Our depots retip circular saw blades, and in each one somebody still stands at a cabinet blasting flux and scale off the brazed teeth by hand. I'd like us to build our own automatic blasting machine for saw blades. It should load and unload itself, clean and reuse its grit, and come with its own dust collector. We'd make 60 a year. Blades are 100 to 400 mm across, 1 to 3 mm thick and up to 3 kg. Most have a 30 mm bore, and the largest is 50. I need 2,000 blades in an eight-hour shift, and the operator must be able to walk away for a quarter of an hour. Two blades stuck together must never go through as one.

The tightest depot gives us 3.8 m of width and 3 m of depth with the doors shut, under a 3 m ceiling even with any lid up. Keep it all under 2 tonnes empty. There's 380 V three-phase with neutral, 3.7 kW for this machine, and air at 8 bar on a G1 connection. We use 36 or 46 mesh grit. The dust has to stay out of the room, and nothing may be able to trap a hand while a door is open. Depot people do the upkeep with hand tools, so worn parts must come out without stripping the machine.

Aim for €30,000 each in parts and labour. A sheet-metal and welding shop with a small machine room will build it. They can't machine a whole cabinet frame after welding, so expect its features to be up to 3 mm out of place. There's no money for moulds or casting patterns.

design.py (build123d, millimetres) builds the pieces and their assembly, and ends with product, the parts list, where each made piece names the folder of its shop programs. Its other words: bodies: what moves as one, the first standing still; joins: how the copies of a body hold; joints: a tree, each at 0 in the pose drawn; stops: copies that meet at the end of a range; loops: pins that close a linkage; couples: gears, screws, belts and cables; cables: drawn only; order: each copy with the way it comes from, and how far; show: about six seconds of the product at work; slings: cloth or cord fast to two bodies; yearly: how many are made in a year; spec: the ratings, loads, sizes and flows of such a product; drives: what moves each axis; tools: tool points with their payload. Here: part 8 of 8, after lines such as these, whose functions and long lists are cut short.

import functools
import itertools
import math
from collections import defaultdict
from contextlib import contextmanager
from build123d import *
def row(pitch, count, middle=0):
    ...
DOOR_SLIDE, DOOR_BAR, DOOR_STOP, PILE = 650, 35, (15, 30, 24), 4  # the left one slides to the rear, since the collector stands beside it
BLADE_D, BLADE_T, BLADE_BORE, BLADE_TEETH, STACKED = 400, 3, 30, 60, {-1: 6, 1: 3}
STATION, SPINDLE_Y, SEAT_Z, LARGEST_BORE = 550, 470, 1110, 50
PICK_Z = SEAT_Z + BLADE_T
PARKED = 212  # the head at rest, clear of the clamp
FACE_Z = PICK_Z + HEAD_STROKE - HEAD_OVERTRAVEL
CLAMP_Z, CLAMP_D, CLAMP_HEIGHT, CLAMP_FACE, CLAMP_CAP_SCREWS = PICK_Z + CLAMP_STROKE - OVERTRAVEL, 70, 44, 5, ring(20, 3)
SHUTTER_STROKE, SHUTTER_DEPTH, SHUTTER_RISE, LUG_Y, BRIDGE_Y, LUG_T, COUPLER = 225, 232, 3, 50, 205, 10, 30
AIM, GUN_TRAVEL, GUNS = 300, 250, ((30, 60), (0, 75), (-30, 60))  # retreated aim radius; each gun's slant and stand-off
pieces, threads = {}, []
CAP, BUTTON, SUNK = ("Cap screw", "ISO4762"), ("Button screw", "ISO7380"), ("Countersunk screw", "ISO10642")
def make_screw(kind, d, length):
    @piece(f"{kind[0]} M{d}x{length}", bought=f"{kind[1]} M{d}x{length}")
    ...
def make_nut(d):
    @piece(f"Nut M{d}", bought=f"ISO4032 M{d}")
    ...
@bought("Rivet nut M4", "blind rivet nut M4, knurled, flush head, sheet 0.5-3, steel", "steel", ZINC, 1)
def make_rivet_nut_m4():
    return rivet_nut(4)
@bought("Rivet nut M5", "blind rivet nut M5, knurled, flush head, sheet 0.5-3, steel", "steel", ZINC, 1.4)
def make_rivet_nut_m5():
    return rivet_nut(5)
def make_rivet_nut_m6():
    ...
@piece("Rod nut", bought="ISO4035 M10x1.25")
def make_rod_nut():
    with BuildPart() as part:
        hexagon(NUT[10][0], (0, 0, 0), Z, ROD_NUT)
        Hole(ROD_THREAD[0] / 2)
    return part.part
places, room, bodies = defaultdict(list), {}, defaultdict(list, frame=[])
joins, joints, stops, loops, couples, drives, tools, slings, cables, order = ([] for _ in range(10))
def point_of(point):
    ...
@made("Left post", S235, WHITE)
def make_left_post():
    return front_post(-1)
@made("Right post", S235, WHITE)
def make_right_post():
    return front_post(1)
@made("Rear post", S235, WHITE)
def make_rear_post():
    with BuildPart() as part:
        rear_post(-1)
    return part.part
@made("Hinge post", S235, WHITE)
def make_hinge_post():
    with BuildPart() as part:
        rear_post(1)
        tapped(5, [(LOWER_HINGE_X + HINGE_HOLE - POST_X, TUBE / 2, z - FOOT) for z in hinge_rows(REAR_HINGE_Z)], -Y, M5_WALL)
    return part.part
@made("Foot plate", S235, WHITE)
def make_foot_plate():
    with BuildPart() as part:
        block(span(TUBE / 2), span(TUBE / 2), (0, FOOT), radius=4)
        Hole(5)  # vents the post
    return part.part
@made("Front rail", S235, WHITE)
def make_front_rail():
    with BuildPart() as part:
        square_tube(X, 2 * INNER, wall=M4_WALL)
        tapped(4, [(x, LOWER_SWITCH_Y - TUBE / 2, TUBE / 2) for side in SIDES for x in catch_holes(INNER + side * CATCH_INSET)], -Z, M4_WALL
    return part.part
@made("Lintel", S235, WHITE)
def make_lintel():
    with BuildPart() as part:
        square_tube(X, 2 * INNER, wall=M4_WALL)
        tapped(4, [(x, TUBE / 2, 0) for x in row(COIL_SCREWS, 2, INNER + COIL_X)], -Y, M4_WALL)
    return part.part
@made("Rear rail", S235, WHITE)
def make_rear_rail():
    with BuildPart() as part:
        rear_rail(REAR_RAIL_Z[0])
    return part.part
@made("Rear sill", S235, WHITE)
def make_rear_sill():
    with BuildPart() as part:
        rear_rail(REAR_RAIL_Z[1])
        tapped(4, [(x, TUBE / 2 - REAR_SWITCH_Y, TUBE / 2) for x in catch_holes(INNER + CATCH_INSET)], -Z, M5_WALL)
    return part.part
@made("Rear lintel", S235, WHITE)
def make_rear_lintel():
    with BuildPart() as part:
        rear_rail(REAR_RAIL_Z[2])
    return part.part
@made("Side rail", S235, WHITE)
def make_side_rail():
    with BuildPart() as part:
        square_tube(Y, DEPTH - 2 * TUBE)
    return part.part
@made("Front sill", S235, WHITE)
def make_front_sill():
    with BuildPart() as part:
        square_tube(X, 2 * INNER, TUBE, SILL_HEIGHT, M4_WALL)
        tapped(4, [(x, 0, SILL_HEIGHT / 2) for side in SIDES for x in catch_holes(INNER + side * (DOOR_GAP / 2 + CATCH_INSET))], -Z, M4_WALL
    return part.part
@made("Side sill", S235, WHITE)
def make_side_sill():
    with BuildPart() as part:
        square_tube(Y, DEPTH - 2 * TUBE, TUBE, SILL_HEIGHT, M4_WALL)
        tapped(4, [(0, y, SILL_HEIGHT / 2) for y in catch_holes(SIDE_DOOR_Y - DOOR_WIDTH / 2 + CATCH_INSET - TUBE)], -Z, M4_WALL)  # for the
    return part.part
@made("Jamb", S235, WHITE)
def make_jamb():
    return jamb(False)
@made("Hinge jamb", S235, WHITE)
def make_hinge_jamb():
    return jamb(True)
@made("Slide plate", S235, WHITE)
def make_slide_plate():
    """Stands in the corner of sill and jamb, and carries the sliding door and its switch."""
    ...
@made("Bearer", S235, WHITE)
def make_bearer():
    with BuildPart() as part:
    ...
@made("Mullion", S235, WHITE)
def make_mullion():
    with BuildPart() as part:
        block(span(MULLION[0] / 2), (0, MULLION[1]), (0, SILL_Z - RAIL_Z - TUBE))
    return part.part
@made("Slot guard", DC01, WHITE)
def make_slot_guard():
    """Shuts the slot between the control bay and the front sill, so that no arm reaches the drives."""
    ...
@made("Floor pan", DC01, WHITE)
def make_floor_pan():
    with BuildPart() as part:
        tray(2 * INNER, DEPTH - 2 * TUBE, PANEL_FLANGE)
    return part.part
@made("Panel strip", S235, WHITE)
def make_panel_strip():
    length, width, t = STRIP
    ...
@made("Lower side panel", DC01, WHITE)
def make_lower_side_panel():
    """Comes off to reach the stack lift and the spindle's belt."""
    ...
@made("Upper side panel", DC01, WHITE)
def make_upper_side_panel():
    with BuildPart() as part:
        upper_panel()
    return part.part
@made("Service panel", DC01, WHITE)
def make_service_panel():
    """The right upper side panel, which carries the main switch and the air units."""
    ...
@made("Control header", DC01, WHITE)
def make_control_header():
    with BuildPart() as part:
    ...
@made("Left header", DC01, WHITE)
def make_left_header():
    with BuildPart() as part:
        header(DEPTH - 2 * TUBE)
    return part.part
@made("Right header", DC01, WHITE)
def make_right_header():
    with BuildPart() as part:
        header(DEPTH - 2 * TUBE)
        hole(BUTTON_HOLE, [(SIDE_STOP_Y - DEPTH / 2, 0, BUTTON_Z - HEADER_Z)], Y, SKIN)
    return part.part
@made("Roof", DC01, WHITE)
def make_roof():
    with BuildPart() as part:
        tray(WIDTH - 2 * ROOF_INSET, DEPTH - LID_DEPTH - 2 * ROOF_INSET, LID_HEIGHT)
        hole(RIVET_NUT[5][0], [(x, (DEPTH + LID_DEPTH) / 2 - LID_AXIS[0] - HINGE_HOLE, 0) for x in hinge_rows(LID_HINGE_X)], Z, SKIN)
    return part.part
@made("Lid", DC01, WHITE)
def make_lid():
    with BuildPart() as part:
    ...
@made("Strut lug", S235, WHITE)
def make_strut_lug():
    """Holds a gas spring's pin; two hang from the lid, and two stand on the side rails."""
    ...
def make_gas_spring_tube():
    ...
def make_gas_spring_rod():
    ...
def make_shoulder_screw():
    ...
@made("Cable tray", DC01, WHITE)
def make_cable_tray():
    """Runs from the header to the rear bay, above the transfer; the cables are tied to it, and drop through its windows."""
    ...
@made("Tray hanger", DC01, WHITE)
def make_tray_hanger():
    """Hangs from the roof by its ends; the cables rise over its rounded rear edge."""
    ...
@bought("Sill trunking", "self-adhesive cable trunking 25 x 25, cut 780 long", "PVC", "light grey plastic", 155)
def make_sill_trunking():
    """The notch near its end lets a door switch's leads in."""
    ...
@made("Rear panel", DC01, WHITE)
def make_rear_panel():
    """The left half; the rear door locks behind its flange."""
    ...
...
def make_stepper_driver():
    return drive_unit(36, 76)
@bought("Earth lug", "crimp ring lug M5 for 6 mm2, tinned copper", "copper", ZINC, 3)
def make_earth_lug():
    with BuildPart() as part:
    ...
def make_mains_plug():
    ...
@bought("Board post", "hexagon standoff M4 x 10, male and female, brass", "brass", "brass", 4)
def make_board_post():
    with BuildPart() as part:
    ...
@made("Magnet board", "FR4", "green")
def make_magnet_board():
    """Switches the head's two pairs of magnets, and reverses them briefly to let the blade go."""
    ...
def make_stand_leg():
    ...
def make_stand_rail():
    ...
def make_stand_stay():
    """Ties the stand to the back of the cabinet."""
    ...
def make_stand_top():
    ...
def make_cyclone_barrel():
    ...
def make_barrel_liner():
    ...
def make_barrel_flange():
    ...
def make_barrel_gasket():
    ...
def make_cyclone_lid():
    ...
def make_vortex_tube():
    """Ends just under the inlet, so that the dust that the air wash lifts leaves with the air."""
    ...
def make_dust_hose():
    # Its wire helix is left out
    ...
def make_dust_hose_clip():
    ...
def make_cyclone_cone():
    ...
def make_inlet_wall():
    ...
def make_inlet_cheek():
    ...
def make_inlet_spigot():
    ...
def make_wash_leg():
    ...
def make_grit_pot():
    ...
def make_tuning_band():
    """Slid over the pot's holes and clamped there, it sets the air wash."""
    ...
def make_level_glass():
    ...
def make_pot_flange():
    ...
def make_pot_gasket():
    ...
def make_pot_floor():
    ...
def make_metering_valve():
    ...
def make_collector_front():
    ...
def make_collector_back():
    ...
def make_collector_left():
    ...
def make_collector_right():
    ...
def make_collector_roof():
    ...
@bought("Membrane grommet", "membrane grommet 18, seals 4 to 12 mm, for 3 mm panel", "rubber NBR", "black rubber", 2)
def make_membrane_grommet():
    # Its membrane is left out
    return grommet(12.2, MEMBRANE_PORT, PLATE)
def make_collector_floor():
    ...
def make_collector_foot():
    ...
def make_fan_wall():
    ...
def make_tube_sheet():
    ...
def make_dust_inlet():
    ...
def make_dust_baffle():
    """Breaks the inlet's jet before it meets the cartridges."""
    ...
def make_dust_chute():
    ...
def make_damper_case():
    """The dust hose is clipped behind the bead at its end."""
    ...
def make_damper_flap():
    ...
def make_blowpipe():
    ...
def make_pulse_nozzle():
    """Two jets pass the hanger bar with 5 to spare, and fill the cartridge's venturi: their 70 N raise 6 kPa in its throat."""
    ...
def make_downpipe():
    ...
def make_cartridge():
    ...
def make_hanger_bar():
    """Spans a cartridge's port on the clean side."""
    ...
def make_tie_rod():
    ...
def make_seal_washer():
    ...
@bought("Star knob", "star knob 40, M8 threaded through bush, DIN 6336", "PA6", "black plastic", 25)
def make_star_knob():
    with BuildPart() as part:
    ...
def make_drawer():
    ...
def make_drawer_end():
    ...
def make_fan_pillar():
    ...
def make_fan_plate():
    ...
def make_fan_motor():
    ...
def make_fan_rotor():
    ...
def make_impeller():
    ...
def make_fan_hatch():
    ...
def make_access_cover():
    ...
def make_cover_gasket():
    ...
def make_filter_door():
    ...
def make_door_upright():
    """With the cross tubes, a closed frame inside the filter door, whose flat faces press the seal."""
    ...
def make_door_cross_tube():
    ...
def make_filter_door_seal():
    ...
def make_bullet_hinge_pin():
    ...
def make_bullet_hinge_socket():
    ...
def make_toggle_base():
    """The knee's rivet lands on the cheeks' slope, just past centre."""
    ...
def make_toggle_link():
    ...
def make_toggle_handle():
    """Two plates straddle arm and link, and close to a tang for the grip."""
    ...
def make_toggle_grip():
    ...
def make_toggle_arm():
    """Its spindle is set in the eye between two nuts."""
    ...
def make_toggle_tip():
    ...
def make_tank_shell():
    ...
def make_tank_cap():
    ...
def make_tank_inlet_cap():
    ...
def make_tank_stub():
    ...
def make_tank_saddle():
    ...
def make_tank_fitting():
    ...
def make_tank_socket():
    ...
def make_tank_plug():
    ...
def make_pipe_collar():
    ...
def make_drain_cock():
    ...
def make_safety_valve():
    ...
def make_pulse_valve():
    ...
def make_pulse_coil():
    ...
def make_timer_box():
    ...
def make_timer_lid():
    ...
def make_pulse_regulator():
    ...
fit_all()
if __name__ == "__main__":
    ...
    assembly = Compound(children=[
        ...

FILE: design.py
        *[at * make_gas_spring_tube() for at in places["Gas spring tube"]],  # Gas spring tube
        *[at * make_gas_spring_rod() for at in places["Gas spring rod"]],  # Gas spring rod
        *[at * make_shoulder_screw() for at in places["Shoulder screw"]],  # Shoulder screw
        *[at * make_rear_door() for at in places["Rear door"]],  # Rear door
        *[at * make_stand_top() for at in places["Stand top"]],  # Stand top
        *[at * make_cyclone_cone() for at in places["Cyclone cone"]],  # Cyclone cone
        *[at * make_outlet_plate() for at in places["Outlet plate"]],  # Outlet plate
        *[at * make_wash_leg() for at in places["Wash leg"]],  # Wash leg
        *[at * make_grit_pot() for at in places["Grit pot"]],  # Grit pot
        *[at * make_pot_flange() for at in places["Pot flange"]],  # Pot flange
        *[at * make_stand_leg() for at in places["Stand leg"]],  # Stand leg
        *[at * make_stand_rail() for at in places["Stand rail"]],  # Stand rail
        *[at * make_stand_stay() for at in places["Stand stay"]],  # Stand stay
        *[at * make_cyclone_barrel() for at in places["Cyclone barrel"]],  # Cyclone barrel
        *[at * make_inlet_wall() for at in places["Inlet wall"]],  # Inlet wall
        *[at * make_inlet_cheek() for at in places["Inlet cheek"]],  # Inlet cheek
        *[at * make_inlet_spigot() for at in places["Inlet spigot"]],  # Inlet spigot
        *[at * make_barrel_flange() for at in places["Barrel flange"]],  # Barrel flange
        *[at * make_barrel_liner() for at in places["Barrel liner"]],  # Barrel liner
        *[at * make_barrel_gasket() for at in places["Barrel gasket"]],  # Barrel gasket
        *[at * make_cyclone_lid() for at in places["Cyclone lid"]],  # Cyclone lid
        *[at * make_vortex_tube() for at in places["Vortex tube"]],  # Vortex tube
        *[at * make_dust_hose() for at in places["Dust hose"]],  # Dust hose
        *[at * make_dust_hose_clip() for at in places["Dust hose clip"]],  # Dust hose clip
        *[at * make_pot_gasket() for at in places["Pot gasket"]],  # Pot gasket
        *[at * make_pot_floor() for at in places["Pot floor"]],  # Pot floor
        *[at * make_metering_valve() for at in places["Metering valve"]],  # Metering valve
        *[at * make_tuning_band() for at in places["Tuning band"]],  # Tuning band
        *[at * make_level_glass() for at in places["Level glass"]],  # Level glass
        *[at * make_collector_front() for at in places["Collector front"]],  # Collector front
        *[at * make_collector_floor() for at in places["Collector floor"]],  # Collector floor
        *[at * make_tube_sheet() for at in places["Tube sheet"]],  # Tube sheet
        *[at * make_hanger_bar() for at in places["Hanger bar"]],  # Hanger bar
        *[at * make_dust_chute() for at in places["Dust chute"]],  # Dust chute
        *[at * make_blowpipe() for at in places["Blowpipe"]],  # Blowpipe
        *[at * make_pulse_nozzle() for at in places["Pulse nozzle"]],  # Pulse nozzle
        *[at * make_downpipe() for at in places["Downpipe"]],  # Downpipe
        *[at * make_fan_wall() for at in places["Fan wall"]],  # Fan wall
        *[at * make_fan_pillar() for at in places["Fan pillar"]],  # Fan pillar
        *[at * make_dust_baffle() for at in places["Dust baffle"]],  # Dust baffle
        *[at * make_dust_inlet() for at in places["Dust inlet"]],  # Dust inlet
        *[at * make_collector_back() for at in places["Collector back"]],  # Collector back
        *[at * make_collector_left() for at in places["Collector left"]],  # Collector left
        *[at * make_collector_right() for at in places["Collector right"]],  # Collector right
        *[at * make_collector_foot() for at in places["Collector foot"]],  # Collector foot
        *[at * make_collector_roof() for at in places["Collector roof"]],  # Collector roof
        *[at * make_pipe_collar() for at in places["Pipe collar"]],  # Pipe collar
        *[at * make_bullet_hinge_pin() for at in places["Bullet hinge pin"]],  # Bullet hinge pin
        *[at * make_damper_case() for at in places["Damper case"]],  # Damper case
        *[at * make_damper_flap() for at in places["Damper flap"]],  # Damper flap
        *[at * make_fan_motor() for at in places["Fan motor"]],  # Fan motor
        *[at * make_fan_rotor() for at in places["Fan rotor"]],  # Fan rotor
        *[at * make_fan_plate() for at in places["Fan plate"]],  # Fan plate
        *[at * make_key_8() for at in places["Key 8"]],  # Key 8
        *[at * make_impeller() for at in places["Impeller"]],  # Impeller
        *[at * make_fan_hatch() for at in places["Fan hatch"]],  # Fan hatch
        *[at * make_cartridge() for at in places["Cartridge"]],  # Cartridge
        *[at * make_tie_rod() for at in places["Tie rod"]],  # Tie rod
        *[at * make_seal_washer() for at in places["Seal washer"]],  # Seal washer
        *[at * make_drawer() for at in places["Drawer"]],  # Drawer
        *[at * make_drawer_end() for at in places["Drawer end"]],  # Drawer end
        *[at * make_pulse_valve() for at in places["Pulse valve"]],  # Pulse valve
        *[at * make_pulse_coil() for at in places["Pulse coil"]],  # Pulse coil
        *[at * make_tank_shell() for at in places["Tank shell"]],  # Tank shell
        *[at * make_tank_inlet_cap() for at in places["Tank inlet cap"]],  # Tank inlet cap
        *[at * make_tank_cap() for at in places["Tank cap"]],  # Tank cap
        *[at * make_tank_stub() for at in places["Tank stub"]],  # Tank stub
        *[at * make_tank_saddle() for at in places["Tank saddle"]],  # Tank saddle
        *[at * make_tank_plug() for at in places["Tank plug"]],  # Tank plug
        *[at * make_tank_fitting() for at in places["Tank fitting"]],  # Tank fitting
        *[at * make_tank_socket() for at in places["Tank socket"]],  # Tank socket
        *[at * make_drain_cock() for at in places["Drain cock"]],  # Drain cock
        *[at * make_safety_valve() for at in places["Safety valve"]],  # Safety valve
        *[at * make_timer_box() for at in places["Timer box"]],  # Timer box
        *[at * make_timer_lid() for at in places["Timer lid"]],  # Timer lid
        *[at * make_pulse_regulator() for at in places["Pulse regulator"]],  # Pulse regulator
        *[at * make_rivet_nut_m6() for at in places["Rivet nut M6"]],  # Rivet nut M6
        *[at * make_cover_gasket() for at in places["Cover gasket"]],  # Cover gasket
        *[at * make_access_cover() for at in places["Access cover"]],  # Access cover
        *[at * make_filter_door_seal() for at in places["Filter door seal"]],  # Filter door seal
        *[at * make_filter_door() for at in places["Filter door"]],  # Filter door
        *[at * make_door_upright() for at in places["Door upright"]],  # Door upright
        *[at * make_door_cross_tube() for at in places["Door cross tube"]],  # Door cross tube
        *[at * make_bullet_hinge_socket() for at in places["Bullet hinge socket"]],  # Bullet hinge socket
        *[at * make_toggle_base() for at in places["Toggle base"]],  # Toggle base
        *[at * make_toggle_grip() for at in places["Toggle grip"]],  # Toggle grip
        *[at * make_toggle_arm() for at in places["Toggle arm"]],  # Toggle arm
        *[at * make_toggle_link() for at in places["Toggle link"]],  # Toggle link
        *[at * make_toggle_handle() for at in places["Toggle handle"]],  # Toggle handle
        *[at * make_toggle_tip() for at in places["Toggle tip"]],  # Toggle tip
        *[at * make_mains_plug() for at in places["Mains plug"]],  # Mains plug
        *[at * make_nut(5) for at in places["Nut M5"]],  # Nut M5
        *[at * make_nut(8) for at in places["Nut M8"]],  # Nut M8
        *[at * make_screw(BUTTON, 4, 8) for at in places["Button screw M4x8"]],  # Button screw M4x8
        *[at * make_screw(BUTTON, 5, 10) for at in places["Button screw M5x10"]],  # Button screw M5x10
        *[at * make_screw(BUTTON, 5, 12) for at in places["Button screw M5x12"]],  # Button screw M5x12
        *[at * make_screw(BUTTON, 6, 16) for at in places["Button screw M6x16"]],  # Button screw M6x16
        *[at * make_screw(CAP, 10, 25) for at in places["Cap screw M10x25"]],  # Cap screw M10x25
        *[at * make_screw(CAP, 10, 90) for at in places["Cap screw M10x90"]],  # Cap screw M10x90
        *[at * make_screw(CAP, 4, 16) for at in places["Cap screw M4x16"]],  # Cap screw M4x16
        *[at * make_screw(CAP, 4, 30) for at in places["Cap screw M4x30"]],  # Cap screw M4x30
        *[at * make_screw(CAP, 5, 16) for at in places["Cap screw M5x16"]],  # Cap screw M5x16
        *[at * make_screw(CAP, 5, 20) for at in places["Cap screw M5x20"]],  # Cap screw M5x20
        *[at * make_screw(CAP, 6, 20) for at in places["Cap screw M6x20"]],  # Cap screw M6x20
        *[at * make_screw(CAP, 6, 25) for at in places["Cap screw M6x25"]],  # Cap screw M6x25
        *[at * make_screw(CAP, 6, 35) for at in places["Cap screw M6x35"]],  # Cap screw M6x35
        *[at * make_screw(CAP, 8, 16) for at in places["Cap screw M8x16"]],  # Cap screw M8x16
        *[at * make_screw(CAP, 8, 20) for at in places["Cap screw M8x20"]],  # Cap screw M8x20
        *[at * make_screw(CAP, 8, 35) for at in places["Cap screw M8x35"]],  # Cap screw M8x35
        *[at * make_screw(SUNK, 4, 16) for at in places["Countersunk screw M4x16"]],  # Countersunk screw M4x16
        *[at * make_screw(SUNK, 8, 25) for at in places["Countersunk screw M8x25"]],  # Countersunk screw M8x25
    ])

TO_RAW, TO_SPINDLE, TO_FINISHED = row(STATION, 3, -PARKED)
doors, shutters = ({f"{a} {kind}": 0 for a in which} for kind, which in (("window door", ("left", "right")), ("shutter", ("front", "rear"))))
both = dict.fromkeys
dip = [{"move": {"head": PICK_Z - FACE_Z}, "seconds": 0.35}, {"move": {"head": 0}, "seconds": 0.35}]

product = {
    "name": "Automatic saw-blade blasting machine with loading arm and dust collector",
    "yearly": 60,

    "pieces": pieces,
    "bodies": dict(bodies),
    # Screws in turning and shaken pieces are set with medium thread locker
    "joins": joins,
    "joints": joints,
    "stops": stops,
    "loops": loops,
    "couples": couples,
    "slings": slings,
    "drives": drives,
    "tools": tools,
    # 380 V 3 phase + N + PE, 16 A plug, 5 x 2.5 mm2 > padlockable isolator on the right wall > three breakers in the sealed bay:
    #   breaker 1 (C10) > contactors 1 and 2 in series > drives:
    #     servo drive 2.8 A, 8.4 A peak > transfer servo, 4 x 1 mm2, with a shielded encoder cable; it brakes the motor when its supply is cut
    #     inverter 1.5 A, with a torque limit > spindle gearmotor, 4 x 1 mm2; two reversers 2.4 A > lift gearmotors and their brakes, 7 x 0.75 mm2
    #   fan breaker > contactor 3 > collector cable, 7 x 1.5 mm2 > timer box > fan motor 4.6 A; its other cores feed the timer and two pulse coils, 24 V 0.75 A
    #   breaker 2 > power supply 24 V 10 A > electronic fuse, four channels > terminals:
    #     2 A: PLC 0.4 A, touchscreen 0.25 A (RS-485), lamp 0.5 A, sensors 0.5 A
    #     2 A: magnet board 0.7 A > the head's two pairs of magnets, through the energy chain's 18-core cable; they keep holding after a stop
    #          head's 8-pole M12: 1 and 2 inner magnets, 3 and 4 outer magnets, 5 sensor 24 V, 6 its signal, 7 its 0 V, 8 free
    #     4 A: stop relay > guard relay > stepper driver 3 A (4 x 0.75 mm2 to the gun stepper)
    #     4 A: stop relay > PLC outputs for contactor 3 and the pulse timer, and > guard relay > coils of contactors 1 and 2,
    #          dump valve 0.25 A, and the PLC outputs for the valve island 0.75 A and the blast valve 0.35 A
    # Both stop buttons lie in the two channels of safety relay 1 (stop), and the eight guard switches, one on every door and on the lid, in those of relay 2 (guard); start resets them.
    # An open guard thus cuts every motor but the fan, and vents every cylinder; a stop cuts the fan too. Check valves keep head and clamp from sinking.
    # The selector chooses between hand and automatic running, and bridges no guard. The guns blow only while the fan runs and the chamber is under suction.
    # PLC inputs: start, selector, 2 relays, fan running, suction, air pressure, 3 transfer switches, 4 lift limits, gun home, spindle turn,
    #   4 blade sensors, the head's sensor, 8 reed switches; the 2 stack gauges go to its analogue inputs.
    # Earth: mains core > terminals > a block on the welded frame; each lower door, the reclaimer and the collector have a block and a wire of their own.
    #   The reclaimer's lid and floor are bonded through bare screw seats, and the grit and suction hoses are antistatic.
    # Air 8 bar: G1 inlet > lockable shut-off valve > filter regulator, 6 bar > dump valve > valve island, and > blast regulator > blast valve.
    #   The blow gun and the pulse tank's regulator branch off before the dump valve; the shut-off valve vents these too.
    # Suction: chamber > hopper > 100 hose > cyclone > vortex tube > 152 hose > damper > cartridges > fan.
    # A cable's cores, and the wires that run together between two units, are drawn as one
    "cables": cables,
    # Belts are "wound": looped over their pulleys, then tightened in the slots
    "order": order,
    "show": [
        {"move": both(doors, 90) | {"left side door": DOOR_SLIDE}, "light": True, "seconds": 0.8},
        {"move": doors | {"left side door": 0, "raw lift": -19, "finished lift": -19}, "seconds": 1},
        {"move": {"selector": 90, "raw lift": 0, "finished lift": 0}, "seconds": 1},
        {"move": {"transfer": TO_SPINDLE}, "seconds": 0.3},
        *dip,
        {"move": {"transfer": TO_FINISHED}, "seconds": 0.5},
        *dip,
        {"move": {"transfer": TO_RAW}, "seconds": 0.9},
        *dip,
        {"move": {"transfer": TO_SPINDLE, "raw lift": BLADE_T}, "seconds": 0.5},
        *dip,
        {"move": {"transfer": 0}, "seconds": 0.3},
        {"move": {"clamp": PICK_Z - CLAMP_Z, "gun carrier": BLADE_D / 2 - AIM}, "seconds": 1},
        {"move": both(shutters, -SHUTTER_STROKE), "seconds": 0.6},
        {"move": {"spindle": 540, "clamp pad": 540, "fan": 3600, "finished lift": -38}, "seconds": 2, "steady": True},
        {"move": shutters | {"gun carrier": -40}, "seconds": 0.6},
        {"move": {"clamp": 0, "gun carrier": 0}, "seconds": 0.7},
        {"move": both(doors, 90), "seconds": 0.8},
    ],
    "spec": {"grams": 1530000, "size": [None, 2580, 2200], "volts": 380, "watts": 3700,
             "mates": [["Air inlet-1", "G1"]], "loads": [{"in": "Tank shell-1", "bar": 9}],
             "flows": [{"of": "air", "bar": 6, "bore": JET_BORE[0], "in": point_of((gun_place(*gun) * Pos(0, 0, JET_END - 2)).position), "out": point_of((gun_place(*gun) * Pos(0, 0, 2)).position)} for gun in GUNS]},
}
